Hello,

We sell slide rails for rack servers. Our customers want to pull a one-unit server out while it runs, without unplugging it or snagging its cables. We need a cable management arm that hangs behind the server and folds away as the server goes home. We expect to sell 50,000 a year. It is a cheap accessory, so cost matters a great deal.

The server travels 700 mm. Nobody stands behind the rack, so the arm must run out and fold back unaided. It carries two 8 mm power cords and eight 6 mm data cables, up to 2 kg in all, bent no tighter than 25 mm radius. Technicians must be able to add or remove one cable without threading it through.

The rack is a 19-inch EIA-310 type with 450 mm clear between the rear posts. Other equipment sits directly above and below, so the arm must stay within one unit, 44.45 mm, while the server moves, whether it is empty or fully loaded. Folded, it may be 150 mm deep, including its grip on the rails. It should weigh no more than 0.7 kg and stand in exhaust air at 60 °C.

It fixes only to our rails. Both fixed outer rails, and the moving inner rail on the right as seen from behind, end in an upright forked tongue. Each tongue is 29 mm high, 1.3 mm thick and 25 mm long, with a 14 mm fork and two latching holes. The outer tongues are 435 mm apart. With the server home, the inner tongue starts 14.5 mm ahead of its outer neighbour and 6.6 mm nearer the middle of the rack. We need this one hand only.

Each fixing must come off by hand with no more than 30 N of finger force, yet hold if someone pulls on it with 100 N.

Regards

**Design reasoning**

**What 700 mm of travel asks of a 450 mm opening**

The arm has to pay out 700 mm of cable path from a package narrower than 450 mm, so it must fold. Two equal arms joined by an elbow do it with one fold. Stacking them one above the other fails at once: two cable clips 34 mm high need 68 mm, and the unit is 44.45 mm. The arms therefore fold side by side.

Their length follows from the travel. The elbow pins sit 20.5 mm further out than the rail-end pins, so the travel is 2 × (L sin θ + 20.5 (1 − cos θ)). Arms of 330 mm reach 700 mm only when dead straight, and from there they could fold the wrong way. Arms of 357 mm give 698 mm at 70 degrees. The ends of the elbow's web stop each arm at 80 degrees, which is 737 mm, so the rails' own stops end the travel first. Much longer arms do not fit, because the elbow's clip already reaches to within 12 mm of the far bracket's wall.

**Room for the cables, and their turn at the elbow**

Ten cables take 327 mm² (2 × 50 + 8 × 28). Each clip offers about 33 × 23 mm, so they fill less than half of it. Seven clips carry them: three on each arm at 93 mm pitch and one on the elbow. Each has a hinged lid, so a cable is laid in from above.

Between the clips' rows the folded arms are only 13.6 mm over their outer faces. Elbow pins that close together would kink the cables, so each arm flares outward at its end and the pins stand 53.6 mm apart. A loose loop of about 35 mm radius then clears the elbow and passes through its clip.

**Hanging the arms from one slide**

The front arm follows the inner rail and the rear arm stays on the fixed rail beside it. The front clips reach 41 mm toward the server, so the arm pins cannot sit at the rails. A 42 mm link sets each arm back. A rigid extension would do that too, but a pinned link also gives about 10 mm of sideways freedom for lining a connector up with its tongue.

That freedom could let a link jack-knife when the server is pushed home. A forked stop plate on each connector pin keeps the link leaning between 3 and 17.5 degrees. Noses on the elbow stop each arm at parallel, and a backstop on the far bracket meets the elbow's clip.

**Carrying 2 kg from the side**

Once the arms open, the links carry them in torsion. The cables' 20 N and about 5 N of arm act roughly 200 mm from the rail-end pins: 5 N·m, or 2.5 N·m a link. In a link's neck, 16 mm high and 2.28 mm thick, the shear stress is 3 × 2500 / (16 × 2.28²) = 90 MPa. S355 yields in shear near 205 MPa. The arms' 1.21 mm sheet would see 320 MPa there.

The arms themselves stay thin. They are 28.5 mm high channels of DC01, stressed to about 13 MPa at the clip slots. In the links' sheet the pair would gain nearly 0.2 kg and break the mass limit.

Twist matters more than strength. I estimate 0.022 rad between rail and arm under full load, which is 8 mm at the elbow before any play. So the connector pins lean 1.6 degrees across the rail and 0.8 degrees along it, lifting the arms by about what play and half a kilo of cable let them drop.

**A bar for the time the server is home**

A server spends nearly all its life pushed in, so a bar under the folded arms takes the elbow's weight to the opposite rail. The elbow puts about 14 N on it, through an acetal glide. The bar hangs on a stud 25 mm from the rear arm's pin. As that arm swings, the distance from stud to bracket grows by 22 mm, or 32 mm if the rear link swings too. A one-piece bar would jam, so it telescopes, with 40 mm of run. The arms leave it by about 20 degrees.

**Letting go by finger, holding by hook**

Screws would need a tool in the hot aisle. Each connector is instead a hemmed channel that slides over the tongue. A 0.38 mm stainless leaf drops two hooks into the tongue's holes, and a pad through the web lifts them out. I estimate 13 N for this, preload included. A headed stop limits the leaf's travel.

Under 100 N the leaf's net section at its rivets, 8.8 × 0.38 mm, carries 30 MPa in tension. Bending at its step adds several times as much.

The support connector joins its bracket by a swivel with a sprung lock. This one-handed arm uses only one of its positions.

**Making 50,000 a year cheaply**

- **Arms and elbow:** blanked and pressed from DC01, then zinc-plated. One sheet thickness throughout; the arms' knuckles are curled after plating.
- **Links, link stops, connectors, bracket:** press dies, zinc-plated. Link eyes have an inside radius of one thickness. The connectors' hems have only half a thickness, which calls for soft DC01 rather than S355.
- **Bars:** punched in the flat and roll-formed, so each keeps one section along its length.
- **Springs:** hard 301 strip, bent to four thicknesses.
- **Pins and shoulder rivets:** cold-headed C10C, zinc-plated and set at assembly.
- **Clips and lids:** moulded PC-ABS with draft and side slides. Pads are ABS; glide and spacer are acetal.
- **Bought:** six 2 mm rivets for the springs.

**Putting it together**

1. Stake the glide to the elbow and pin the front arm to it.
2. Hang the outer bar and spacer on the rear arm with the guide stud, then pin that arm to the elbow.
3. Fit pads, springs and latch stops to the rail connectors. Add links and link stops, and pin them to the arms.
4. Pin the lids to the clips and slide the clips on.
5. Slide in the inner bar and set its stop rivet.
6. Build the support connector and rivet it to its bracket. Swing the arms open and set the bar pivot.

**Check against the brief**

- **450 mm opening:** met on nominal sizes only, at 449.1 mm. Only 0.9 mm is left in all, so tolerances and play on the tongues have to be added up before release, then checked on samples.
- **150 mm depth:** met, 131 mm.
- **One unit, folded:** missed. It is 43.5 mm high with the arms level, but the bracket's foot has only 0.05 mm below it, and play at the tongue and swivel alone lets it drop about 0.2 mm. The foot and the bars must sit higher, with a lower glide, spacer and guide stud. How much higher has to be worked out with the foot's sag under the elbow's 14 N, within the 2.3 mm between the bar and the elbow's clip.
- **One unit while moving, 2 kg:** to be tested. I estimate 4.9 mm of sag at worst, with 5.4 mm under the glide. The hung end of the bar has only 0.6 mm below it. Rounded edges on the tongues could add over 1 mm and use that up. The buyer must tell us their radius, and the stiffer links described next must make up for it.
- **One unit while moving, empty:** missed. The pre-lift raises the elbow an estimated 3.4 mm, with 2.7 mm free above the lids. From 0.2 to 0.3 kg of cable on, it fits. The links must twist less, by thicker sheet on thicker pins that keep the eyes' inside radius at one thickness, worked out within the 0.9 mm of width and 0.1 kg left, and the connector pins must then lean less. Less lean alone won't do: even before any rounding of the tongues, 3.4 + 4.9 = 8.3 mm of movement has only 2.7 + 5.4 = 8.1 mm of room.
- **700 mm travel:** met, just past 70 degrees an arm.
- **Running out and folding unaided:** to be tested.
- **Cable room:** met.
- **Adding or removing one cable:** missed directly under other equipment, because an opening lid swings about 30 mm above the unit. Met where that space is free. The clips must open at their outer side instead, by a gate that swings out within the unit's height once the server is drawn out, as the elbow's clip has only 12 mm beside it at home. Its hinge and catch have to be worked out.
- **25 mm bend radius:** missed if a cable is pulled tight, when the elbow's 15 mm corner bends a 6 mm cable to about 18 mm. A loose loop meets it. The elbow needs a moulded saddle that rounds its corners to 25 mm; its room beside the elbow's clip and the opened arms has to be worked out.
- **0.7 kg:** met by estimate at 0.60 kg, to be weighed.
- **60 °C:** not shown. The plastics chosen soften only above about 80 °C, but creep of the loaded clips and glide at 60 °C has to be worked out.
- **30 N release and 100 N hold:** to be tested. The leaf works at an estimated 740 MPa at its stop, and more beside the rivets. That peak, and the step's bending under 100 N, must first be compared with the strip's yield strength.
- **Fit on the tongues:** the channel suits their 29 × 1.3 mm, and the 11 mm pad their 14 mm fork. The fork's depth, the latching holes' size and place, and the tongues' height in the unit are still to be asked of the buyer.
- **Cost:** not costed. The swivel and its lock are the first things to save.

One more trade-off is the soft connector, which I expect to give way at about 1.75 times the rated load.

**What keeps this arm out of the rack for now**

The changes to links, their pins, clips, elbow, bracket, glide, spacer and guide stud are not yet in the model that follows. All of them hold up its release, as each answers a missed need.

design.py (build123d, millimetres) builds the pieces and their assembly, and ends with product, the parts list, where each made piece names the folder of its shop programs. Its other words: bodies: what moves as one, the first standing still; joins: how the copies of a body hold; joints: a tree, each at 0 in the pose drawn; stops: copies that meet at the end of a range; loops: pins that close a linkage; order: each copy with the way it comes from, and how far; show: about six seconds of the product at work; stands: false if it is held, hung or bolted down; mounted: what a wall, door or bench holds; part_of: the larger machine; limbs: a latch, tab or flap that bends as part of its piece; carries: the load of its use; yearly: how many are made in a year; spec: the ratings, loads, sizes and flows of such a product; tools: tool points with their payload. Part 1 of 2:

FILE: design.py
"""Folding cable management arm for a 1U rack server, folded, with the server home (toward -y)."""
from math import copysign, cos, radians, sin, tan

from build123d import *


# Stock
T, LINK_T, HEAVY_T, BRACKET_T, BAR_T, LEAF_T = 1.21, 2.28, 1.9, 1.52, 0.91, 0.38  # sheet of the arms, the links, the connectors and link stops, the bracket, the bars; spring strip
BEND_R, LINK_R, HEAVY_R, BAR_R, LEAF_R = 0.8, 2.3, 0.95, 0.5, 1.52  # inside radii
PLAY, END_PLAY = 0.2, 0.2  # of a pivot: across its pin, along it
LINK_PLAY, EAR_PLAY = 0.1, 0.05  # at the links, which carry the open arms: in an eye, in an ear
MID = 25.9  # the arms' mid-height; all heights below count from there

# Pins and rivets
PIN_D, PIN_HEAD, PIN_HEAD_H = 3, 5, 1.1
HEAVY_D, HEAVY_HEAD = 4.5, 6.2
TAIL_WALL, TAIL_DEPTH = 0.45, 0.5  # the pins are semi-tubular: their rim rolls over at half the load that would swell the shank
SHOULDER_D, TENON_D, RIVET_HEAD, RIVET_HEAD_H = 3.5, 2.5, 6, 1.1
TENON_HOLE, STAKE_D, STAKE_H = 2.6, 4, 0.9  # a tenon's end, as set
SINK_D = 4.2
DIMPLE_D, DIMPLE_H = 4, 0.5  # in the bar pivot's head
SPRING_RIVET_D, RIVET_HOLE = 2, 2.1  # bought spring rivets

# Arms: x from the pin at the rail end, y from the plane between them
ARM_L, ARM_H, FLANGE = 357, 28.5, 4.5
ARM_Y, ARM_PIN_Y, ARM_EAR = 6.8, 6.3, 4  # outer face, pin, ear
WEB_X = 3.1  # the web ends here, so that a link's eye lies flat on the ear, clear of the bends
EAR_R, EAR_BLEND = 4.5, 3  # the elbow's ears
EAR_LINE = [(-ARM_EAR, -2), (-ARM_EAR, ARM_EAR, ARM_EAR), (3.5, ARM_EAR), (9, -1.1), (9, -2)]
STEP, STEP_X, STEP_R, STEP_A = 5, 18.5, 8, 30
FLARE_R, FLARE_A, FLARE_BACK, NECK = 75, 32, 24, 5.3
KNUCKLE_H, KNUCKLE_A = ARM_H - 2 * T - 2 * END_PLAY, 300
STATION_X, STATION_PITCH, STATIONS = 79.5, 46.5, 5  # places for clips
KEY_END, KEY_L, KEY_ENTRY = -5, 6, 9  # stepped slots, from the middle of a station
KEY_Z, KEY_W, KEY_ENTRY_W = 6.6, 2, 4.9
WINDOW_X, WINDOW_L, WINDOW_H = -4.7, 15, 6
TIE_X, TIE_L, TIE_W, TIE_Z = (40, 322.5), 15, 2, 8.8  # slots for cable ties

# Elbow
ELBOW_DEPTH, ELBOW_R, ELBOW_FLANGE, ELBOW_WEB_X, ELBOW_ENTRY = 17.6, 15, 4, 1.9, 6.6
NOSE_LINE = [(0, 1.8), (-6.8, 1.8, 0.4), (-6.8, 4.5, 1.2), (-1.5, 6, 3), (2.8, 3.3)]  # on each lower ear, along the arm's neck: the arm's flange folds against it
FLOOR_X, FLOOR_W, GLIDE_X = -1, 35, 11
GLIDE_L, GLIDE_W, GLIDE_RAMP, PEG_PITCH = 52, 4, 18, 16  # acetal skid under the elbow
PEG_D, PEG_HOLE, PEG_HEAD, PEG_HEAD_H = 3, 3.1, 5, 0.8  # pegs that are heat-staked

# Links and connectors: y from a connector's mouth, x from the inside of its web
LINK_L, LINK_OFF, LINK_NECK_H, LINK_NECK_L = 42, 2.2, 16, 5.5
LINK_EYE_A, CONNECTOR_EYE_A = 25, 60  # lead-in of a curl
FRONT_LINK_A, REAR_LINK_A = 3, 17.5  # lean of each link with the server home; its stop keeps either link between the two
FORK_L, FORK_BACK, FORK_HUB = 7.8, 7.8, 4.5  # link stop, from its pin
PRONG, PRONG_ROOT, HUB_CORNER = 2, 2.5, (-2, 4.2)
CAMBER, CASTER = 1.6, 0.8  # degrees between a connector's pin and its channel, across the rail and along it: on the upright rail they lift the arms, folded and open, by what play and half a kilo of cable let them droop
CHANNEL_H, CHANNEL_L, LIP, RELIEF = 33.6, 25, 2.7, 1.9  # its hems take the edges of the rail maker's forked tongue of 29 x 1.3, whose shoulders seat on the mouth
CONNECTOR_PIN, CONNECTOR_H = (HEAVY_T / 2, 35.3), 33  # the pin's place, the height over its knuckles
NOTCH_R, KNUCKLE_BORE = 5.3, 4.8  # the bore takes its pin aslant
PAD_Y, PAD_L, PAD_H, PAD_R, PAD_GAP = 8.5, 10, 11, 2, 0.6
LEAF_RISE, LEAF_W, LEAF_ROOT, LEAF_A = 2, 13, 6.2, 35
RIVET_Y, RIVET_Z = 27, 3.3
PRELOAD = 2  # degrees that the leaves are bent further than they sit
HOOK_Y, HOOK_L, HOOK_A, HOOK_Z = 0.5, 5.5, 55, 8.2
HOOK_RAMP, HOOK_LEAD = 4, 0.9  # the ramp begins so far back in the hook's bend, outside the tongue's way
LIMIT_Y, LIMIT_D, LIMIT_HEAD, LIMIT_HOLE, LIMIT_GAP = 18, 3, 5.5, 3.8, 0.8  # latch stop: its head meets the web before the leaf yields

# Swivel of the support connector
SUPPORT_X, SWIVEL_Y, TAIL_R, LOBE_R = 425.5, 59.5, 11, 7.2
LOCK_ARM, COLLAR_H, NIB_D, NIB_H = 10, 1, 5, 0.6
LOCK_HOLE, LOCK_NECK = 3.8, 1  # the button's neck is loose in the leaf
DOG_D, DOG_H, DOG_Y = 3, 0.8, 4.5  # half-sheared stops of the tail
BUTTON_D, BUTTON_COLLAR, BUTTON_PLAY = 8, 10, 0.4
STEM_D, STEM_L, STEM_DOME, THROAT_Y = 4.5, 2.3, 0.3, 13  # the finger presses the stem, which leaves the wall by a throat

# Support bar: it hangs on the rear arm at one end and lies on the bracket at the other
BAR_Y, BAR_TOP, PIVOT_X = 1.5, -20.5, 418.5
OUTER_W, OUTER_X0, BAR_LIP, INNER_X1 = 16, 19.7, 1.4, 423
OUTER_X1, INNER_X0 = 394, 250
STUD_X, STUD_HEAD, SPACER_D = 25, 7, 7  # guide stud
LUG_LINE = [(19, -1.5), (21, 8.1, 3), (28, 8.1, 3), (33, 3)]  # in the rear arm's lower flange
STOP_X, RUN, RESERVE = 335, 40, 3  # stop rivet; the outer bar runs out and in so far
FOOT_FRONT, FOOT_X, HORN_X, HORN_W = -9, 408, 398.5, 3.5
BACKSTOP_X, BACKSTOP_W, BACKSTOP_TOP = 400, 12, -14.5  # the elbow's clip comes home against it

# Clips: x out from the arm's face, y along it
CLIP_W, WALL, CLIP_R = 26.4, 1.8, 2
DRAFT = 0.6  # degrees
CLIP_LINE = [(0.9, 8), (0.9, -11.9), (11, -11.9), (11, -16.1), (39.4, -16.1), (39.4, -6), (36.1, -1.2), (36.1, 8.4)]  # middle of the wall; its rims are round
RIB_LINE = [(0.5, -11.5), (0.5, -15.1), (10.4, -15.1), (10.4, -16.9), (12.4, -18.2), (41.3, -18.2), (40.1, -7), (39, -7)]  # its step is bevelled to ride over the bar
RIB_W, RIB_Y = 1.7, (3.9, 12.35)
HINGE, HINGE_R, HINGE_W = (6.1, 12.6), 3.2, 11.6
NECK_LINE = [(0.02, 7), (1.78, 7), (1.78, 11, 0.6), (4, 11), (4, 13.2), (0.02, 13.2, 2)]
HOOK_PLAY, HOOK_T, BARB, TONGUE_W, TONGUE_L, SLIT = 0.15, 1.6, 0.8, 5, 14.5, 1.2
CATCH_X, CATCH_Z, CATCH_W = 39.4, 2.1, 6.6
CATCH_LINE = [(36, CATCH_Z), (CATCH_X, CATCH_Z), (CATCH_X + 1, 9.1, 1.2), (36, 9.1)]
DISH_LINE = [(38.3, 3.5), (42, 9), (42, -9), (38.3, -3.5)]  # the lid's cheeks fall away beside the button, so that a fingertip sinks in
BEVEL, BEVEL_W = 1.3, 11  # and so does its cross bar
LID_LINE = [(HINGE[0], 15.2), (39.2, 12.3, 4), (39.7, 4), (40.7, 2.7), (40.7, -0.3), (37.9, -0.3), (37.3, 9.35, 1), (HINGE[0], 12.1)]
RECESS_LINE = [(15, 18), (15, 13), (38.7, 10.9, 2.6), (38.8, 8.2), (42, 8.2), (42, 18)]
RECESS_W, RECESS_R, LID_EDGE_R, LID_WINDOW_X, LID_SLOT_X = 19.4, 1.5, 0.6, 13.4, 34.5
TOOTH_LINE, TOOTH_W = [(23, 11), (27.5, 7.4), (30, 7.2), (30.3, 10.5)], 2


def polar(length, angle):
    return Vector(length * cos(radians(angle)), length * sin(radians(angle)))


def course(start, heading, moves, left=0):
    """Lines and arcs in a row, or the row that runs so far to their left. A move is a length, or (radius, degrees to the left)."""
    at = Vector(start) + polar(left, heading + 90)
    with BuildLine() as line:
        for move in moves:
            if isinstance(move, tuple):
                at = JernArc(at, polar(1, heading), move[0] - left * copysign(1, move[1]), move[1]) @ 1
                heading += move[1]
            else:
                at = PolarLine(at, move, heading) @ 1
    return line.wire()


def band(start, heading, moves, thickness):
    """The section of a bent sheet, from its middle line."""
    one, other = (course(start, heading, moves, side * thickness / 2) for side in (1, -1))
    with BuildSketch() as section:
        with BuildLine():
            add([one, other])
            Line(one @ 0, other @ 0)
            Line(one @ 1, other @ 1)
        make_face()
    return section.sketch


def outline(corners):
    """A polygon. A corner with a third number is rounded by that radius."""
    with BuildSketch() as polygon:
        with BuildLine():
            Polyline([corner[:2] for corner in corners], close=True)
        make_face()
        for corner in corners:
            if corner[2:]:
                fillet(polygon.vertices().sort_by_distance(corner[:2])[0], corner[2])
    return polygon.sketch


def joggle(rise, radius, angle):
    """Moves that step a line sideways by rise (to the left if angle is positive), and the length that they take."""
    a = radians(abs(angle))
    slope = (rise - 2 * radius * (1 - cos(a))) / sin(a)
    return [(radius, angle), slope, (radius, -angle)], 2 * radius * sin(a) + slope * cos(a)


def eye(bore, thickness, radius, angle, off):
    """Moves that curl a sheet round a pin which lies off to the left of its middle, and how far before the pin they start."""
    bend, curl, a = radius + thickness / 2, (bore + thickness) / 2, radians(angle)
    flat = (curl * cos(a) - bend * (1 - cos(a)) - off) / sin(a)
    return [(bend, -angle), flat, (curl, KNUCKLE_A)], (bend + curl) * sin(a) + flat * cos(a)


def channel(start, moves, depth=FLANGE):
    """The arms' section, run along its outer face from start toward +x, with the flanges on the left."""
    with BuildPart() as run:
        with BuildSketch(Plane.YZ.offset(start[0])):
            with Locations((start[1], 0)):
                RectangleRounded(4 * depth, ARM_H, BEND_R + T, align=(Align.MIN, Align.CENTER))
            with Locations((start[1] + T, 0)):
                RectangleRounded(4 * depth, ARM_H - 2 * T, BEND_R, align=(Align.MIN, Align.CENTER), mode=Mode.SUBTRACT)
            split(bisect_by=Plane.YZ.offset(start[1] + depth), keep=Keep.BOTTOM)
        sweep(path=course(start, 0, moves))
    return run.part


def station(entry):
    """The two stepped slots and the window that hold a clip."""
    with BuildSketch() as holes:
        with Locations((KEY_END, KEY_Z)):
            Rectangle(KEY_L + entry, KEY_W, align=(Align.MAX, Align.MIN))
        with Locations((KEY_END - KEY_L, KEY_Z)):
            Rectangle(entry, KEY_ENTRY_W, align=(Align.MAX, Align.MIN))
        mirror(about=Plane.XZ)
        with Locations((WINDOW_X, 0)):
            Rectangle(WINDOW_L, WINDOW_H, align=(Align.MIN, Align.CENTER))
    return holes.sketch


# The arm's outer face, about its own pin, and the elbow's pin at the end of it
KNUCKLE_R = (PIN_D + PLAY) / 2 + T
FACE_Y, NECK_A = ARM_PIN_Y - ARM_Y, FLARE_BACK - FLARE_A
STEP_MOVES, STEP_L = joggle(STEP, STEP_R, STEP_A)
FLARE_MOVES = [(FLARE_R, -FLARE_A), (FLARE_R, FLARE_BACK)]
FLARE = course((0, 0), 0, FLARE_MOVES + [NECK]) @ 1 + polar(KNUCKLE_R, NECK_A + 90)
ARM_START = (-ARM_EAR, FACE_Y - STEP)
FLARE_X = ARM_L - FLARE.X
ARM_MOVES = [ARM_EAR + STEP_X, *STEP_MOVES, FLARE_X - STEP_X - STEP_L, *FLARE_MOVES]
ELBOW_PIN_Y = ARM_Y - FLARE.Y
ELBOW_Y = ELBOW_PIN_Y + EAR_R
ELBOW_LEG = ELBOW_DEPTH - ELBOW_R + EAR_R
ELBOW_MOVES = [ELBOW_LEG, (ELBOW_R, 90), 2 * (ELBOW_Y - ELBOW_R), (ELBOW_R, 90), ELBOW_LEG]
STATION_XS = [STATION_X + k * STATION_PITCH for k in range(STATIONS)]
FLANGE_PLANES = [Plane.XY.offset(z) for z in (ARM_H / 2 - T, -ARM_H / 2)]
LUG_HOLE = (STUD_X, ARM_PIN_Y - BAR_Y)
FLOOR_HOLES = [(GLIDE_X, side * PEG_PITCH / 2) for side in (1, -1)]


def neck(moves):
    """The tab at an arm's elbow end, and what is formed from it."""
    with BuildPart() as tab:
        with BuildSketch():
            add(band(course(ARM_START, 0, ARM_MOVES, T / 2) @ 1, NECK_A, [NECK, *moves], T))
        extrude(amount=KNUCKLE_H / 2, both=True)
    return tab.part


def arm_slots():
    with BuildSketch() as slots:
        with Locations([(x, 0) for x in STATION_XS]):
            add(station(KEY_ENTRY))
        with Locations([(x, side * TIE_Z) for x in TIE_X for side in (1, -1)]):
            Rectangle(TIE_L, TIE_W)
    return slots.sketch


def make_arm(lug, tab=((KNUCKLE_R - T / 2, KNUCKLE_A),)):
    with BuildPart() as arm:
        add(channel(ARM_START, ARM_MOVES))
        with BuildSketch(*FLANGE_PLANES):  # ears
            add(outline(EAR_LINE))
        extrude(amount=T)
        with BuildSketch():  # their corners and holes
            with Locations(ARM_START):
                Rectangle(ARM_EAR, ARM_EAR, align=Align.MIN)
                RectangleRounded(4 * ARM_EAR, 4 * ARM_EAR, EAR_BLEND, align=Align.MIN, mode=Mode.SUBTRACT)
            Circle((HEAVY_D + EAR_PLAY) / 2)
        extrude(amount=ARM_H, both=True, mode=Mode.SUBTRACT)
        with Locations((WEB_X, 0)):
            Box(4 * ARM_EAR, 4 * ARM_EAR, ARM_H - 2 * T, align=(Align.MAX, Align.CENTER, Align.CENTER), mode=Mode.SUBTRACT)
        add(neck(tab))
        if lug:  # carries the guide stud, clear of the other flange
            with BuildSketch(FLANGE_PLANES[0]):
                add(outline(LUG_LINE[::-1]))
            extrude(amount=T)
            with Locations(FLANGE_PLANES[0] * Pos(LUG_HOLE)):
                Cylinder(TENON_HOLE / 2, 2 * T, mode=Mode.SUBTRACT)
        with BuildSketch(Plane.XZ):
            add(arm_slots())
        extrude(amount=ELBOW_Y, both=True, mode=Mode.SUBTRACT)
    return arm.part


def make_front_arm():
    return make_arm(lug=False)


def make_rear_arm():
    return make_arm(lug=True)


def make_elbow():
    pins = [(0, side * ELBOW_PIN_Y) for side in (1, -1)]
    with BuildPart() as elbow:
        add(channel((-EAR_R, -ELBOW_Y), ELBOW_MOVES, ELBOW_FLANGE))
        with Locations((ELBOW_WEB_X, 0)):  # the web's ends stop the arms short of a straight line
            Box(4 * EAR_R, 3 * ELBOW_Y, ARM_H - 2 * T, align=(Align.MAX, Align.CENTER, Align.CENTER), mode=Mode.SUBTRACT)
        with BuildSketch(*FLANGE_PLANES):  # ears
            with Locations(pins):
                Circle(EAR_R)
            Rectangle(4 * EAR_R, 2 * ELBOW_Y - 5, mode=Mode.INTERSECT)
        extrude(amount=T)
        with BuildSketch():
            Rectangle(2 * EAR_R, 3 * ELBOW_Y, align=(Align.MAX, Align.CENTER))
            with Locations(pins):
                Circle(EAR_R, mode=Mode.SUBTRACT)
                Circle((PIN_D + PLAY) / 2)
        extrude(amount=ARM_H, both=True, mode=Mode.SUBTRACT)
        roots = [(EAR_R, y, side * (ARM_H - T) / 2) for _, y in pins for side in (1, -1)]
        fillet([elbow.edges().filter_by(Axis.Z).sort_by_distance(root)[0] for root in roots], EAR_BLEND)
        with BuildSketch(FLANGE_PLANES[1]):  # floor
            with Locations((FLOOR_X, 0)):
                RectangleRounded(ELBOW_DEPTH - FLOOR_X - 2.1, FLOOR_W, 1.5, align=(Align.MIN, Align.CENTER))
            with Locations(FLOOR_HOLES):
                Circle(PEG_HOLE / 2, mode=Mode.SUBTRACT)
        extrude(amount=T)
        with BuildSketch(FLANGE_PLANES[1]):  # noses, so that neither arm folds past parallel
            with Locations(Pos(pins[1]) * Rot(Z=NECK_A)):
                add(outline(NOSE_LINE[::-1]))
            mirror(about=Plane.XZ)
        extrude(amount=T)
        with BuildSketch(Plane.YZ.offset(ELBOW_DEPTH)):
            add(station(ELBOW_ENTRY))
        extrude(amount=-2 * T, mode=Mode.SUBTRACT)
    return elbow.part


LINK_EYE, LINK_EYE_L = eye(HEAVY_D + LINK_PLAY, LINK_T, LINK_R, LINK_EYE_A, LINK_OFF)
NECK_TOP = (LINK_NECK_H + HEAVY_T) / 2
STOP_Z = HEAVY_T / 2 - NECK_TOP  # the stop lies under the neck


def make_link():
    """From the arm's pin at the origin to the connector's pin on +x."""
    with BuildPart() as link:
        with BuildSketch():
            add(band((LINK_L / 2, -LINK_OFF), 0, [LINK_L / 2 - LINK_EYE_L, *LINK_EYE], LINK_T))
            mirror(about=Plane.YZ.offset(LINK_L / 2))
        extrude(amount=KNUCKLE_H / 2, both=True)
        with BuildSketch(Plane.XZ):  # the neck, which lies between the connector's knuckles
            with Locations([(LINK_L - LINK_NECK_L, z) for z in (NECK_TOP, NECK_TOP - LINK_NECK_H - KNUCKLE_H)]):
                RectangleRounded(LINK_L, KNUCKLE_H, 1, align=Align.MIN)
        extrude(amount=2 * HEAVY_D, both=True, mode=Mode.SUBTRACT)
    return link.part


LINK_SWING = REAR_LINK_A - FRONT_LINK_A


def stop_line():
    """A wide fork that lets the connector's web swing, and a close one on the link's shoulder."""
    wide, close, half = (HEAVY_T + LINK_PLAY) / 2 + FORK_L * tan(radians(LINK_SWING / 2)), (LINK_T + LINK_PLAY) / 2, []
    web = STOP_Z * tan(radians(CAMBER))
    for side in (1, -1):
        fork = [Vector(x, web + side * (wide + y)).rotate(Axis.Z, FRONT_LINK_A + LINK_SWING / 2) for x, y in ((FORK_HUB, 0), (FORK_L, 0), (FORK_L, PRONG), (FORK_HUB - 1, PRONG_ROOT))]
        grip = [(-x, side * (close + y) - LINK_OFF) for x, y in ((FORK_HUB, PRONG_ROOT), (FORK_BACK, PRONG), (FORK_BACK, 0), (FORK_HUB, 0))]
        half.append([(*at, 0.3) for at in [(at.X, at.Y) for at in fork] + [HUB_CORNER] * (side > 0) + grip])
    return half[0] + half[1][::-1]


def make_link_stop():
    """Plate on the connector's pin, which keeps a link from jack-knifing when the server is pushed home"""
    with BuildPart() as stop:
        with BuildSketch():
            add(outline(stop_line()))
            Circle((HEAVY_D + LINK_PLAY) / 2, mode=Mode.SUBTRACT)
        extrude(amount=HEAVY_T / 2, both=True)
    return stop.part


HEM_R = HEAVY_R + HEAVY_T / 2
WEB_H = CHANNEL_H - 2 * (HEAVY_R + HEAVY_T)
CHANNEL_MOVES = [LIP, (HEM_R, 180), WEB_H, (HEM_R, 180), LIP]  # round hems
NOTCH_H = 2 * (NECK_TOP + END_PLAY)
KNUCKLE_OFF, KNUCKLE_BACK = ((NOTCH_H + CONNECTOR_H) / 4 * tan(radians(angle)) for angle in (CAMBER, CASTER))
CONNECTOR_EYES = {side: eye(KNUCKLE_BORE, HEAVY_T, HEAVY_R, CONNECTOR_EYE_A, side * KNUCKLE_OFF) for side in (1, -1)}
KNUCKLE_Y = {side: CONNECTOR_PIN[1] - side * KNUCKLE_BACK for side in (1, -1)}
RIVETS = [(RIVET_Y, side * RIVET_Z) for side in (1, -1)]
LOCK_Y = SWIVEL_Y - LOCK_ARM


def socket(tail):
    """The channel that slides over a rail's tongue, with the window for its release pad and the holes for its spring and latch stop."""
    with BuildPart() as part:
        with BuildSketch(Plane.XZ):
            add(band((HEAVY_T / 2 - 2 * HEM_R, LIP - WEB_H / 2), -90, CHANNEL_MOVES, HEAVY_T))
        extrude(amount=-CHANNEL_L)
        add(tail)
        with BuildSketch(Plane.YZ):
            with Locations((PAD_Y, 0)):
                RectangleRounded(PAD_L + 2 * PAD_GAP, PAD_H + 2 * PAD_GAP, PAD_R + PAD_GAP)
            with Locations(RIVETS):
                Circle(RIVET_HOLE / 2)
            with Locations((LIMIT_Y, 0)):
                Circle(LIMIT_HOLE / 2)
        extrude(amount=HEAVY_T, mode=Mode.SUBTRACT)
    return part.part


def make_rail_connector():
    with BuildPart() as knuckles:
        for side, (moves, length) in CONNECTOR_EYES.items():  # set off against each other by camber and caster
            with BuildSketch():
                add(band((HEAVY_T / 2, CHANNEL_L), 90, [KNUCKLE_Y[side] - length - CHANNEL_L, *moves], HEAVY_T))
            extrude(amount=side * CONNECTOR_H / 2)
        with BuildSketch(Plane.YZ):
            with Locations([(CHANNEL_L + RELIEF / 2, side * (WEB_H / 2 + 3)) for side in (1, -1)]):
                SlotCenterToCenter(6, RELIEF, rotation=90)
            with Locations((CONNECTOR_PIN[1] - NOTCH_R, 0)):
                RectangleRounded(4 * NOTCH_R, NOTCH_H, 0.6, align=(Align.MIN, Align.CENTER))
        extrude(amount=2 * NOTCH_R, both=True, mode=Mode.SUBTRACT)
    return socket(knuckles.part)

def make_support_connector():
    with BuildPart() as tail:
        with BuildSketch(Plane.YZ):
            with Locations((CHANNEL_L, 0)):
                Rectangle(SWIVEL_Y - CHANNEL_L, 2 * TAIL_R, align=(Align.MIN, Align.CENTER))
            with Locations((SWIVEL_Y, 0)):
                Circle(TAIL_R)
                Circle(TENON_HOLE / 2, mode=Mode.SUBTRACT)
            with Locations((LOCK_Y, 0)):
                Circle((BUTTON_D + BUTTON_PLAY) / 2, mode=Mode.SUBTRACT)
        extrude(amount=HEAVY_T)
    return socket(tail.part)


LEAF_MID_R = LEAF_R + LEAF_T / 2
LATCH_STEP, LATCH_STEP_L = joggle(LEAF_RISE, LEAF_MID_R, -LEAF_A)
LATCH_MOVES = [LEAF_ROOT, *LATCH_STEP, RIVET_Y - LEAF_ROOT / 2 - LATCH_STEP_L - HOOK_Y]

HOOK_MOVES = [HOOK_Z - LEAF_W / 2, (LEAF_MID_R, -HOOK_A)]
HOOK_LEG = (LEAF_RISE - LEAF_R * (1 - cos(radians(HOOK_A)))) / sin(radians(HOOK_A))
LOCK_STEP, LOCK_STEP_L = joggle(COLLAR_H + NIB_H, LEAF_MID_R, LEAF_A)
LOCK_MOVES = [LEAF_ROOT, *LOCK_STEP, LOCK_Y + NIB_D - RIVET_Y - LEAF_ROOT / 2 - LOCK_STEP_L]


def make_latch_spring():
    """Leaf with two hooks, which lie on the web and stand in the holes of the rail's tongue"""
    with BuildPart() as spring:
        start = (-LEAF_RISE - LEAF_T / 2, LEAF_W / 2)
        with BuildSketch(Plane.XZ.offset(-HOOK_Y)):
            add(band(start, 90, [*HOOK_MOVES, HOOK_LEG], LEAF_T))
        extrude(amount=-HOOK_L)
        root = course(start, 90, HOOK_MOVES) @ 1
        with BuildSketch(Plane.YZ * Pos(HOOK_Y, root.Y, root.X) * Rot(X=HOOK_A)):  # a ramp leads the tongue in
            Polygon((0, -HOOK_LEAD), (HOOK_RAMP, HOOK_LEG), (0, HOOK_LEG), align=None)
        extrude(amount=2 * LEAF_T, both=True, mode=Mode.SUBTRACT)
        mirror(about=Plane.XY)
        with BuildSketch():
            add(band((-LEAF_T / 2, RIVET_Y + LEAF_ROOT / 2), -90, LATCH_MOVES, LEAF_T))
        extrude(amount=LEAF_W / 2, both=True)
        with BuildSketch(Plane.YZ):
            with Locations(*RIVETS, (LIMIT_Y, 0)):
                Circle(RIVET_HOLE / 2)
            with Locations((PAD_Y, 0)):
                Circle(PEG_HOLE / 2)
        extrude(amount=-2 * LEAF_RISE, mode=Mode.SUBTRACT)
    return spring.part


def make_support_spring():
    """The latch spring, with a second leaf that presses on the lock button's nib"""
    with BuildPart() as spring:
        add(make_latch_spring())
        with BuildSketch():
            add(band((-LEAF_T / 2, RIVET_Y + LEAF_ROOT / 2), 90, LOCK_MOVES[1:], LEAF_T))
        extrude(amount=LEAF_W / 2, both=True)
        with BuildSketch(Plane.YZ):
            with Locations((LOCK_Y, 0)):
                Circle(LOCK_HOLE / 2)
        extrude(amount=-2 * LEAF_RISE, mode=Mode.SUBTRACT)
    return spring.part


def make_release_pad():
    """On the leaf at z = 0, flush with the web at the top."""
    with BuildPart() as pad:
        with BuildSketch():
            RectangleRounded(PAD_H, PAD_L, PAD_R)
        extrude(amount=LEAF_RISE + HEAVY_T, taper=2)
        chamfer(pad.edges().group_by(Axis.Z)[-1], 0.3)
        Cylinder(PEG_D / 2, LEAF_T, align=(Align.CENTER, Align.CENTER, Align.MAX))
        with Locations((0, 0, -LEAF_T)):
            Cylinder(PEG_HEAD / 2, PEG_HEAD_H, align=(Align.CENTER, Align.CENTER, Align.MAX))
    return pad.part


# The bars and the bracket, by their heights
INNER_W, INNER_H = OUTER_W - 2 * BAR_T - PLAY, 2 * (BAR_R + BAR_T)
OUTER_H = INNER_H + 2 * BAR_T + PLAY
FOOT_TOP = BAR_TOP - (OUTER_H + INNER_H) / 2
OUTER_MOVES, INNER_MOVES = ([BAR_LIP, ((h - BAR_T) / 2, 180), w - h, ((h - BAR_T) / 2, 180), BAR_LIP] for w, h in ((OUTER_W, OUTER_H), (INNER_W, INNER_H)))
SLOT_W = SHOULDER_D + PLAY
MOUTH_Y = ARM_PIN_Y - LINK_L * cos(radians(REAR_LINK_A)) - CONNECTOR_PIN[1]
WALL_X, SWIVEL = SUPPORT_X + HEAVY_T + END_PLAY / 2, MOUTH_Y + SWIVEL_Y


def make_outer_bar():
    """C-section with its top on z = 0."""
    with BuildPart() as bar:
        with BuildSketch(Plane.YZ.offset(OUTER_X0)):
            add(band((OUTER_MOVES[2] / 2 - BAR_LIP, BAR_T / 2 - OUTER_H), 0, OUTER_MOVES, BAR_T))
        extrude(amount=OUTER_X1 - OUTER_X0)
        with BuildSketch():
            with Locations((STUD_X, 0)):
                Circle(SLOT_W / 2)
            with Locations((STOP_X, 0)):
                Circle(TENON_HOLE / 2)
        extrude(amount=-BAR_T, mode=Mode.SUBTRACT)
    return bar.part


def make_inner_bar():
    """C-section that slides in the outer one, with its floor on z = 0."""
    with BuildPart() as bar:
        with BuildSketch(Plane.YZ.offset(INNER_X0)):
            add(band((BAR_LIP - INNER_MOVES[2] / 2, INNER_H - BAR_T / 2), 180, INNER_MOVES, BAR_T))
        extrude(amount=INNER_X1 - INNER_X0)
        with BuildSketch():
            with Locations((STOP_X + (RESERVE - RUN) / 2, 0)):
                SlotCenterToCenter(RUN + RESERVE, SLOT_W)
            with Locations((PIVOT_X, 0)):
                Circle(SLOT_W / 2)
        extrude(amount=BAR_T, mode=Mode.SUBTRACT)
    return bar.part


FOOT_BACK, LOBE_FRONT, KNEE = SWIVEL + LOCK_ARM + LOBE_R, SWIVEL - LOCK_ARM - LOBE_R, FOOT_TOP + BEND_R
KNEE_R = BEND_R + BRACKET_T / 2
BACKSTOP_Y = CLIP_W / 2 + END_PLAY / 2 - BEND_R  # where its bend begins
WALL_LINE = [(FOOT_FRONT, KNEE), (FOOT_FRONT, KNEE + 3.5, 2), (LOBE_FRONT, -10, LOBE_R), (LOBE_FRONT, LOBE_R, LOBE_R), (FOOT_BACK, LOBE_R, LOBE_R), (FOOT_BACK, KNEE)]
FOOT_LINE = [(WALL_X - BEND_R, FOOT_FRONT), (HORN_X + 6, FOOT_FRONT, 8), (HORN_X, FOOT_FRONT + HORN_W, 0.7), (FOOT_X, FOOT_FRONT + HORN_W, 1), (FOOT_X, 0, 2), (BACKSTOP_X, 5, 2),
             (BACKSTOP_X, BACKSTOP_Y), (BACKSTOP_X + BACKSTOP_W, BACKSTOP_Y), (BACKSTOP_X + BACKSTOP_W, FOOT_BACK, 1), (WALL_X - BEND_R, FOOT_BACK)]
WALL_HOLES = [(SWIVEL, SLOT_W), *[(SWIVEL + side * LOCK_ARM, BUTTON_D + BUTTON_PLAY) for side in (1, -1)]]
THROATS = [(SWIVEL + side * y, *rest) for side in (1, -1) for y, *rest in [(LOBE_R, LOBE_R, LOBE_R - PLAY), (LOBE_R, -1), (THROAT_Y, -1), (THROAT_Y, LOBE_R + 3)][::side]]
DOGS = [(SWIVEL + side * DOG_Y, -TAIL_R - DOG_D / 2 - END_PLAY / 2) for side in (1, -1)]


def make_support_bracket():
    """The wall takes the swivel and the lock button. The foot carries the bar and the backstop."""
    with BuildPart() as bracket:
        with BuildSketch(Plane.YZ):
            add(outline(WALL_LINE))
            for y, d in WALL_HOLES:
                with Locations((y, 0)):
                    Circle(d / 2, mode=Mode.SUBTRACT)
            add(outline(THROATS), mode=Mode.SUBTRACT)
        extrude(amount=BRACKET_T)
        for x, mode in ((0, Mode.ADD), (BRACKET_T, Mode.SUBTRACT)):
            with BuildSketch(Plane.YZ.offset(x)):
                with Locations(DOGS):
                    Circle(DOG_D / 2)
            extrude(amount=-DOG_H, mode=mode)
        with BuildSketch(Plane((-WALL_X, 0, FOOT_TOP))):
            add(outline(FOOT_LINE))
        extrude(amount=-BRACKET_T)
        with Locations(Pos(PIVOT_X - WALL_X, BAR_Y, FOOT_TOP - BRACKET_T) * Rot(X=180)):
            CounterSinkHole(TENON_HOLE / 2, SINK_D / 2, BRACKET_T, 90)
        with BuildSketch(Plane.XZ.offset(-FOOT_FRONT)):
            add(band((-BEND_R, FOOT_TOP - BRACKET_T / 2), 0, [(KNEE_R, 90)], BRACKET_T))
        extrude(amount=FOOT_FRONT - FOOT_BACK)
        with BuildSketch(Plane.YZ.offset(BACKSTOP_X - WALL_X)):
            add(band((BACKSTOP_Y, FOOT_TOP - BRACKET_T / 2), 0, [(KNEE_R, 90), BACKSTOP_TOP - KNEE], BRACKET_T))
        extrude(amount=BACKSTOP_W)
    return bracket.part


def turned(steps):
    """A round piece from its steps (diameter, length), from z = 0 downward."""
    with BuildPart() as part:
        z = 0
        for d, length in steps:
            with Locations((0, 0, z)):
                Cylinder(d / 2, length, align=(Align.CENTER, Align.CENTER, Align.MAX))
            z -= length
    return part.part


def rolled_over(piece, z, d, head):
    """The piece with a hollow tail at z, whose rim is rolled over to a head."""
    with BuildPart() as part:
        add(piece)
        with Locations((0, 0, z)):
            Cylinder(d / 2 - TAIL_WALL, 2 * TAIL_DEPTH, mode=Mode.SUBTRACT)
        with BuildSketch(Plane.XZ):
            add(band(((d - TAIL_WALL) / 2, z), -90, [((head - d) / 4, 180)], TAIL_WALL))
        revolve(axis=Axis.Z)
    return part.part


def make_pin(d, head, grip):
    """Pin about its middle, with a domed head."""
    with BuildPart() as pin:
        with BuildSketch(Plane.XZ):
            with BuildLine():
                Polyline((0, grip / 2 + PIN_HEAD_H), (0, -grip / 2), (d / 2, -grip / 2), (d / 2, grip / 2), (head / 2, grip / 2), (head / 2, grip / 2 + 0.4))
                TangentArc((0, grip / 2 + PIN_HEAD_H), (head / 2, grip / 2 + 0.4), tangent=(1, 0))
            make_face()
        revolve(axis=Axis.Z)
    return rolled_over(pin.part, -grip / 2, d, head)


CONNECTOR_GRIP = CONNECTOR_H + END_PLAY / 2


def make_hinge_pin():
    return make_pin(PIN_D, PIN_HEAD, ARM_H)


def make_link_pin():
    return make_pin(HEAVY_D, HEAVY_HEAD, ARM_H)


def make_connector_pin():
    return make_pin(HEAVY_D, HEAVY_HEAD, CONNECTOR_GRIP)


def shoulder_rivet(shoulder, sheet, head=RIVET_HEAD):
    """Steps of a rivet that is staked in one sheet and leaves the other free on its shoulder"""
    return [(head, RIVET_HEAD_H), (SHOULDER_D, shoulder), (TENON_D, sheet), (STAKE_D, STAKE_H)]


GLIDE_H = -BAR_TOP - ARM_H / 2
GUIDE_STUD = shoulder_rivet(GLIDE_H + BAR_T + END_PLAY, T, STUD_HEAD)
STOP_RIVET = shoulder_rivet(BAR_TOP - BAR_T - FOOT_TOP + END_PLAY, BAR_T)
BAR_PIVOT = shoulder_rivet(BAR_T + END_PLAY, BRACKET_T)[:-1]
SWIVEL_RIVET = shoulder_rivet(BRACKET_T + END_PLAY, HEAVY_T)
LATCH_STOP = [(LIMIT_HEAD, STAKE_H), (LIMIT_D, LIMIT_GAP + HEAVY_T + LEAF_RISE), (SPRING_RIVET_D, LEAF_T), (LIMIT_D + 0.2, 0.6)]
LOCK_BUTTON = [(STEM_D, STEM_L), (BUTTON_D, HEAVY_T + BRACKET_T + END_PLAY / 2), (BUTTON_COLLAR, COLLAR_H), (NIB_D, NIB_H), (SHOULDER_D, LOCK_NECK)]
LOCK_BUTTON_L = sum(length for _, length in LOCK_BUTTON)


def make_guide_stud():
    return turned(GUIDE_STUD)


def make_stop_rivet():
    return turned(STOP_RIVET)


def make_bar_pivot():
    with BuildPart() as pivot:
        add(turned(BAR_PIVOT))
        with Locations((0, 0, -sum(length for _, length in BAR_PIVOT))):  # set flush
            Cone(SINK_D / 2, TENON_D / 2, (SINK_D - TENON_D) / 2, align=(Align.CENTER, Align.CENTER, Align.MIN))
        Cone(DIMPLE_D / 2 - DIMPLE_H, DIMPLE_D / 2, DIMPLE_H, align=(Align.CENTER, Align.CENTER, Align.MAX), mode=Mode.SUBTRACT)
    return pivot.part


def make_swivel_rivet():
    return turned(SWIVEL_RIVET)


def make_latch_stop():
    return turned(LATCH_STOP)


def make_lock_button():
    with BuildPart() as button:
        add(turned(LOCK_BUTTON))
        with BuildSketch(Plane.XZ):
            with BuildLine():
                TangentArc((0, 0), (STEM_D / 2, -STEM_DOME), tangent=(1, 0))
                Polyline((STEM_D / 2, -STEM_DOME), (STEM_D, -STEM_DOME), (STEM_D, 1), (0, 1), (0, 0))
            make_face()
        revolve(axis=Axis.Z, mode=Mode.SUBTRACT)
    return rolled_over(button.part, -LOCK_BUTTON_L, SHOULDER_D, PIN_HEAD)


def make_spacer():
    """On the guide stud, between the rear arm and the bar"""
    with BuildPart() as spacer:
        Cone(SPACER_D / 2, SPACER_D / 2 - 0.2, GLIDE_H - END_PLAY, align=(Align.CENTER, Align.CENTER, Align.MIN))
        Cylinder(SLOT_W / 2, 2 * GLIDE_H, mode=Mode.SUBTRACT)
    return spacer.part


def make_glide():
    """Skid that rides up on the bar as the arms fold, ahead of the elbow's clip"""
    with BuildPart() as glide:
        with BuildSketch(Plane.YZ):
            end, flat = GLIDE_L / 2, GLIDE_L / 2 - GLIDE_RAMP
            add(outline([(end, 0), (end, 0.6), (flat, GLIDE_H, 3), (-flat, GLIDE_H, 3), (-end, 0.6), (-end, 0)]))
        extrude(amount=GLIDE_W, both=True)
        with BuildSketch(Plane.XZ) as section:
            Trapezoid(GLIDE_W, GLIDE_H, 89, align=(Align.CENTER, Align.MIN))
            fillet(section.vertices().group_by(Axis.Y)[-1], 1)
        extrude(amount=GLIDE_L, both=True, mode=Mode.INTERSECT)
        with GridLocations(0, PEG_PITCH, 1, 2):
            add(turned([(PEG_D, T), (PEG_HEAD, PEG_HEAD_H)]))
    return glide.part


def make_spring_rivet():
    """Solid rivet as set, from the web's outer face downward"""
    with BuildPart() as rivet:
        with Locations((0, 0, 1.2)):
            add(turned([(3.5, 1.2), (SPRING_RIVET_D, HEAVY_T + LEAF_T), (3.5, 1.2)]))
        fillet(rivet.edges().group_by(Axis.Z)[0] + rivet.edges().group_by(Axis.Z)[-1], 1.15)
    return rivet.part


PARTING = KEY_END - HOOK_PLAY  # the clip's draft runs both ways from the end of its hooks
TONGUE_Y = WINDOW_X + HOOK_PLAY


def tongue_slit():
    with BuildSketch() as slit:
        with Locations((TONGUE_Y + TONGUE_L, 0)):
            Rectangle(TONGUE_L + SLIT, TONGUE_W + 2 * SLIT, align=(Align.MAX, Align.CENTER))
            Rectangle(TONGUE_L, TONGUE_W, align=(Align.MAX, Align.CENTER), mode=Mode.SUBTRACT)
        fillet(slit.vertices(), 0.5)
    return slit.sketch


def make_clip_body():
    parting = Plane.XZ.offset(-PARTING)
    with BuildPart() as body:
        with BuildSketch(parting, mode=Mode.PRIVATE) as section:
            with BuildLine():
                FilletPolyline(CLIP_LINE, radius=CLIP_R)
                offset(amount=WALL / 2)
            make_face()
        extrude(section.sketch, CLIP_W / 2 + PARTING, dir=(0, -1, 0), taper=DRAFT)
        extrude(section.sketch, CLIP_W / 2 - PARTING, dir=(0, 1, 0), taper=DRAFT)
        with BuildSketch(parting, mode=Mode.PRIVATE) as knuckle:
            add(outline(NECK_LINE))
            with Locations(HINGE):
                Circle(HINGE_R)
        extrude(knuckle.sketch, HINGE_W / 2 + PARTING, dir=(0, -1, 0))
        extrude(knuckle.sketch, HINGE_W / 2 - PARTING, dir=(0, 1, 0), taper=DRAFT)
        with Locations(Pos(HINGE[0], -HINGE_W / 2, HINGE[1]) * Rot(X=-90)):
            Cone(PIN_D / 2 + 0.06, PIN_D / 2 + 0.18, HINGE_W, align=(Align.CENTER, Align.CENTER, Align.MIN), mode=Mode.SUBTRACT)
        with BuildSketch(parting):  # hooks
            low, behind = KEY_Z + HOOK_PLAY, -T - PLAY
            high, tip = KEY_Z + KEY_W - HOOK_PLAY, KEY_Z + KEY_ENTRY_W - 2 * HOOK_PLAY
            add(outline([(0.5, low), (0.5, high), (behind, high, 0.3), (behind, tip), (behind - HOOK_T, tip), (behind - HOOK_T, low, 1)]))
            mirror(about=Plane.XZ)
        extrude(amount=KEY_L - 2 * HOOK_PLAY, dir=(0, -1, 0), taper=DRAFT)
        with BuildSketch(*[Plane.XZ.offset(side * y) for y in RIB_Y for side in (1, -1)]) as ribs:
            Polygon(*RIB_LINE, align=None)
            fillet(ribs.vertices().sort_by(Axis.X)[-1], 3.5)
            with BuildLine():  # the room for the cables
                FilletPolyline(CLIP_LINE, radius=CLIP_R)
                Line(CLIP_LINE[0], CLIP_LINE[-1])
            make_face(mode=Mode.SUBTRACT)
        extrude(amount=RIB_W / 2, both=True)
        with BuildSketch(Plane.XZ):  # button, which the lid's cross bar passes and catches under
            add(outline(CATCH_LINE))
        extrude(amount=CATCH_W / 2, both=True)
        with BuildSketch(Plane.YZ):  # snap tongue
            add(tongue_slit())
        extrude(amount=WALL, mode=Mode.SUBTRACT)
        with BuildSketch():
            Polygon((0.5, TONGUE_Y), (0.5, TONGUE_Y + 4.5), (-BARB, TONGUE_Y + 1), (-BARB, TONGUE_Y), align=None)
        extrude(amount=TONGUE_W / 2, both=True)
    return body.part


def make_rear_clip_body():
    return mirror(make_clip_body(), Plane.XZ)


def make_clip_lid():
    with BuildPart() as lid:
        with BuildSketch(Plane.XZ):
            add(outline(LID_LINE[::-1]))
        extrude(amount=CLIP_W, both=True)
        with BuildSketch(*[Plane.XZ.offset(side * (CLIP_W / 2 - TOOTH_W / 2 + 0.5)) for side in (1, -1)]):
            Polygon(*TOOTH_LINE, align=None)
        extrude(amount=TOOTH_W / 2 + 0.5, both=True)
        with BuildSketch(Plane.YZ) as front:  # drafted sides
            with Locations((0, LID_LINE[4][1])):
                Trapezoid(CLIP_W + 0.2, 18, 90 - DRAFT, align=(Align.CENTER, Align.MIN))
            fillet(front.vertices().group_by(Axis.Y)[0], 2.2)
        extrude(amount=50, mode=Mode.INTERSECT)
        fillet(lid.faces().sort_by(Axis.Z)[-1].edges().sort_by(SortBy.LENGTH)[-2:], LID_EDGE_R)
        with BuildPart(mode=Mode.SUBTRACT) as recess:
            with BuildSketch(Plane.XZ):
                add(outline(RECESS_LINE))
            extrude(amount=RECESS_W / 2, both=True)
            fillet(recess.edges().filter_by(Axis.Z).group_by(Axis.X)[0], RECESS_R)
        with BuildSketch(Plane.XZ):
            with Locations(HINGE):
                Circle(HINGE_R)
        extrude(amount=ARM_H / 2 - END_PLAY, both=True)
        with BuildSketch(Plane.XY.offset(HINGE[1] - 2 * HINGE_R)):  # window for the body's knuckle
            Rectangle(2 * LID_WINDOW_X, HINGE_W + 2 * PLAY)
        extrude(amount=4 * HINGE_R, mode=Mode.SUBTRACT)
        with BuildSketch(Plane.XY.offset(CATCH_Z - PLAY)):  # slot for the button
            with Locations((LID_SLOT_X, 0)):
                Rectangle(10, CATCH_W + 2 * PLAY, align=(Align.MIN, Align.CENTER))
        extrude(amount=15, taper=-DRAFT, mode=Mode.SUBTRACT)
        with BuildSketch(Plane.XY.offset(CATCH_Z - PLAY)):
            add(outline(DISH_LINE[::-1]))
        extrude(amount=15, taper=-DRAFT, mode=Mode.SUBTRACT)
        with BuildSketch(Plane.XZ):
            with Locations((CATCH_X, CATCH_Z - PLAY)):
                Polygon((0, 0), (2 * BEVEL, -2 * BEVEL), (2 * BEVEL, 0), align=None)
        extrude(amount=BEVEL_W / 2, both=True, mode=Mode.SUBTRACT)
        with BuildSketch(Plane.XZ):
            with Locations(HINGE):
                Circle((PIN_D + PLAY) / 2)
        extrude(amount=CLIP_W, both=True, mode=Mode.SUBTRACT)
    return lid.part


# Places
FRONT_PIN, REAR_PIN = Vector(0, -ARM_PIN_Y, MID), Vector(0, ARM_PIN_Y, MID)
INNER_PIN, OUTER_PIN = FRONT_PIN + polar(LINK_L, -90 - FRONT_LINK_A), REAR_PIN + polar(LINK_L, -90 - REAR_LINK_A)
ELBOW_PINS = [Vector(ARM_L, side * ELBOW_PIN_Y, MID) for side in (-1, 1)]
LINKS = [Pos(FRONT_PIN) * Rot(Z=-90 - FRONT_LINK_A), Pos(REAR_PIN) * Rot(Z=-90 - REAR_LINK_A)]
CONNECTORS = [Pos(at) * Rot(Y=turn + CAMBER) * Rot(X=-CASTER) * Pos(-Vector(CONNECTOR_PIN)) for at, turn in ((INNER_PIN, 0), (OUTER_PIN, 180))] + [Pos(SUPPORT_X, MOUTH_Y, MID)]

FRONT_CLIPS = [Pos(x, -ARM_Y, MID) * Rot(Z=-90) for x in STATION_XS[::2]] + [Pos(ARM_L + ELBOW_DEPTH, 0, MID)]
REAR_CLIPS = [Pos(x, ARM_Y, MID) * Rot(Z=90) for x in STATION_XS[::2]]
CLIPS = FRONT_CLIPS + REAR_CLIPS

if __name__ == "__main__":
    link, link_stop, connector = make_link(), make_link_stop(), make_rail_connector()
    pin, link_pin, connector_pin = make_hinge_pin(), make_link_pin(), make_connector_pin()
    spring, pad, rivet, latch_stop = make_latch_spring(), make_release_pad(), make_spring_rivet(), make_latch_stop()
    body, rear_body, lid = make_clip_body(), make_rear_clip_body(), make_clip_lid()
    assembly = Compound(children=[
        Pos(FRONT_PIN) * make_front_arm(),  # Front arm-1
        Pos(REAR_PIN) * Rot(X=180) * make_rear_arm(),  # Rear arm-1
        Pos(ARM_L, 0, MID) * make_elbow(),  # Elbow-1
        Pos(ARM_L + GLIDE_X, 0, MID - ARM_H / 2) * Rot(X=180) * make_glide(),  # Glide-1
        *[place * link for place in LINKS],  # Link
        *[place * Pos(LINK_L, 0, STOP_Z) * link_stop for place in LINKS],  # Link stop
        *[place * connector for place in CONNECTORS[:2]],  # Rail connector
        CONNECTORS[2] * make_support_connector(),  # Support connector-1
        *[place * spring for place in CONNECTORS[:2]],  # Latch spring
        CONNECTORS[2] * make_support_spring(),  # Support spring-1
        *[place * Pos(-LEAF_RISE, PAD_Y) * Rot(Y=90) * pad for place in CONNECTORS],  # Release pad
        *[place * Pos(HEAVY_T, y, z) * Rot(Y=90) * rivet for place in CONNECTORS for y, z in RIVETS],  # Spring rivet
        *[place * Pos(HEAVY_T + LIMIT_GAP + STAKE_H, LIMIT_Y) * Rot(Y=90) * latch_stop for place in CONNECTORS],  # Latch stop
        CONNECTORS[2] * Pos(STEM_L + LOCK_BUTTON[1][1], LOCK_Y) * Rot(Y=90) * make_lock_button(),  # Lock button-1
        CONNECTORS[2] * Pos(HEAVY_T + BRACKET_T + END_PLAY + RIVET_HEAD_H, SWIVEL_Y) * Rot(Y=90) * make_swivel_rivet(),  # Swivel rivet-1
        Pos(WALL_X, 0, MID) * make_support_bracket(),  # Support bracket-1
        Pos(0, BAR_Y, MID + BAR_TOP) * make_outer_bar(),  # Outer bar-1
        Pos(0, BAR_Y, MID + FOOT_TOP) * make_inner_bar(),  # Inner bar-1
        Pos(PIVOT_X, BAR_Y, MID + FOOT_TOP + BAR_T + END_PLAY + RIVET_HEAD_H) * make_bar_pivot(),  # Bar pivot-1
        Pos(STOP_X, BAR_Y, MID + FOOT_TOP - END_PLAY - RIVET_HEAD_H) * Rot(X=180) * make_stop_rivet(),  # Stop rivet-1
        Pos(STUD_X, BAR_Y, MID + BAR_TOP - BAR_T - END_PLAY - RIVET_HEAD_H) * Rot(X=180) * make_guide_stud(),  # Guide stud-1
        Pos(STUD_X, BAR_Y, MID + BAR_TOP) * make_spacer(),  # Spacer-1
        *[Pos(at) * connector_pin for at in (INNER_PIN, OUTER_PIN)],  # Connector pin
        *[Pos(at) * link_pin for at in (FRONT_PIN, REAR_PIN)],  # Link pin
        *[place * Pos(HINGE[0], 0, HINGE[1]) * Rot(X=90) * pin for place in CLIPS],  # Hinge pin
        *[Pos(at) * pin for at in ELBOW_PINS],  # Hinge pin
        *[place * body for place in FRONT_CLIPS],  # Clip body
        *[place * rear_body for place in REAR_CLIPS],  # Rear clip body
        *[place * lid for place in CLIPS],  # Clip lid
    ])

STEEL = {"material": "steel DC01", "finish": "zinc steel"}
HEADED = {"material": "cold-heading steel C10C", "finish": "zinc steel"}
SPRING = {"material": "stainless spring steel 301", "finish": "stainless steel", "flexible": True}
BLACK = {"material": "PC-ABS", "finish": "black plastic"}
ACETAL = {"material": "acetal (POM)", "finish": "light grey plastic"}
MADE = {
    **dict.fromkeys(["Front arm", "Rear arm"], {**STEEL, "set": True}),
    **dict.fromkeys(["Elbow", "Rail connector", "Support connector", "Support bracket", "Outer bar", "Inner bar"], STEEL),
    **dict.fromkeys(["Link", "Link stop"], {**STEEL, "material": "structural steel S355"}),
    **dict.fromkeys(["Hinge pin", "Link pin", "Connector pin", "Guide stud", "Stop rivet", "Bar pivot", "Swivel rivet", "Latch stop", "Lock button"], {**HEADED, "set": True}),
    **dict.fromkeys(["Latch spring", "Support spring"], SPRING),
    **dict.fromkeys(["Clip body", "Rear clip body", "Clip lid"], BLACK),
    "Release pad": {"material": "ABS", "finish": "#3f5fa8 plastic", "set": True},
    "Glide": {**ACETAL, "set": True},
    "Spacer": ACETAL,
}
SERVICE = 70  # degrees of each arm with the server drawn out by 700
ARM_OPEN, LINK_BACK, LINK_OPEN, ELBOW_OPEN, LID_OPEN, SWIVEL_TURN = 92, 42, 255, 80, 150, 180
LATCH_BEND, LOCK_BEND, CATCH_BEND = 5.3, 6.5, 7.3
LATCH_ROOT, LOCK_ROOT = RIVET_Y - LEAF_ROOT / 2, RIVET_Y + LEAF_ROOT / 2
UP, DOWN, ALONG, ACROSS = (0, 0, 1), (0, 0, -1), (1, 0, 0), (0, 1, 0)
BODIES = [f"Clip body-{k}" for k in (1, 2, 3, 4)] + [f"Rear clip body-{k}" for k in (1, 2, 3)]
CARRIERS = ["Front arm"] * 3 + ["Elbow"] + ["Rear arm"] * 3
SOCKETS = ["Rail connector-1", "Rail connector-2", "Support connector-1"]
LEAVES = ["Latch spring-1", "Latch spring-2", "Support spring-1"]


def point(place, *at):
    return (place * Pos(*at)).position


def way(place, *axis):
    return point(place, *axis) - place.position


def hinge(name, on, moves, at, axis=UP, **words):
    return {"name": name, "type": "hinge", "on": on, "moves": moves, "at": at, "axis": axis, **words}


def opened(angle):
    """The arms, each swung by this angle: the inner connector has then run straight forward."""
    return dict.fromkeys(["rear arm", "elbow", "front arm", "front link"], angle)


def latch(k):
    return [SOCKETS[k - 1], LEAVES[k - 1], f"Release pad-{k}", f"Spring rivet-{2 * k - 1}", f"Spring rivet-{2 * k}", f"Latch stop-{k}"]


def clips(*numbers):
    return [copy for k in numbers for copy in (BODIES[k - 1], f"Hinge pin-{k}")]


def put(copies, side, travel):
    return {"put": copies if isinstance(copies, list) else [copies], "from": side, "travel": travel}


def latch_steps(k, *buttons):
    inside = way(CONNECTORS[k - 1], -1, 0, 0)
    return [{"group": f"latch {k}", "steps": [{"put": [LEAVES[k - 1]]}, put([f"Release pad-{k}", *buttons], -inside, 10)]},
            {"group": f"connector {k}", "steps": [{"put": [SOCKETS[k - 1]]}, put(f"@latch {k}", inside, 10), put(latch(k)[3:], -inside, 10)]}]


def link_steps(k):
    steps = [{"put": [f"Link-{k}"]}, put(f"Link stop-{k}", way(LINKS[k - 1], 1, 0, 0), 15), put(f"@connector {k}", (0, -1, 0), 15), put(f"Connector pin-{k}", UP, 40)]
    return [{"group": f"end {k}", "steps": steps}, put(f"@end {k}", (-1, 0, 0), 20), put(f"Link pin-{k}", UP, 35)]


def clip_steps(k):
    place, entry = CLIPS[k - 1], (0, 0.3 - ELBOW_ENTRY, 0) if k == 4 else (-7, 0, 0)
    return [{"group": f"clip {k}", "steps": [{"put": [BODIES[k - 1]]}, put(f"Clip lid-{k}", UP, 20), put(f"Hinge pin-{k}", way(place, 0, -1, 0), 35)]},
            {"put": [f"@clip {k}"], "path": [entry, way(place, 15, 0, 0)]}]


product = {
    "name": "Server cable management arm",
    "yearly": 50000,
    "part_of": "rack server on sliding rails",
    "stands": False,
    "mounted": SOCKETS[1:],  # the inner connector is latched too, on the rail that moves with the server
    "pieces": {
        **{name: {"folder": name.lower().replace(" ", "_"), **words} for name, words in MADE.items()},
        "Spring rivet": {"bought": "RIVET 2x2.3"},
    },
    "bodies": {
        "frame": latch(2) + ["Connector pin-2", "Support bracket-1", "Bar pivot-1"],  # the bracket stands still through the locked swivel, on the other rail
        "support connector": latch(3) + ["Lock button-1", "Swivel rivet-1"],
        "inner connector": latch(1) + ["Connector pin-1"],
        "front link": ["Link-1", "Link stop-1"],
        "rear link": ["Link-2", "Link stop-2"],
        "front arm": ["Front arm-1", "Link pin-1"] + clips(1, 2, 3),
        "elbow": ["Elbow-1", "Glide-1", "Hinge pin-8", "Hinge pin-9"] + clips(4),
        "rear arm": ["Rear arm-1", "Link pin-2", "Guide stud-1", "Spacer-1"] + clips(5, 6, 7),
        "inner bar": ["Inner bar-1"],
        "outer bar": ["Outer bar-1", "Stop rivet-1"],
        **{f"lid {k}": [f"Clip lid-{k}"] for k in range(1, 8)},
    },
    "joins": [
        *[[body, f"{carrier}-1", "snap"] for body, carrier in zip(BODIES, CARRIERS)],
        *[[f"Hinge pin-{k}", "Elbow-1", "stake"] for k in (8, 9)],
        *[[f"{piece}-{k}", leaf, "stake"] for k, leaf in enumerate(LEAVES, 1) for piece in ("Release pad", "Latch stop")],
        *[[f"Connector pin-{k}", f"Rail connector-{k}", "stake"] for k in (1, 2)],
        ["Link pin-1", "Front arm-1", "stake"], ["Link pin-2", "Rear arm-1", "stake"],
        ["Glide-1", "Elbow-1", "stake"], ["Guide stud-1", "Rear arm-1", "stake"], ["Stop rivet-1", "Outer bar-1", "stake"],
        ["Bar pivot-1", "Support bracket-1", "stake"], ["Swivel rivet-1", "Support connector-1", "stake"], ["Lock button-1", LEAVES[2], "stake"],
    ],
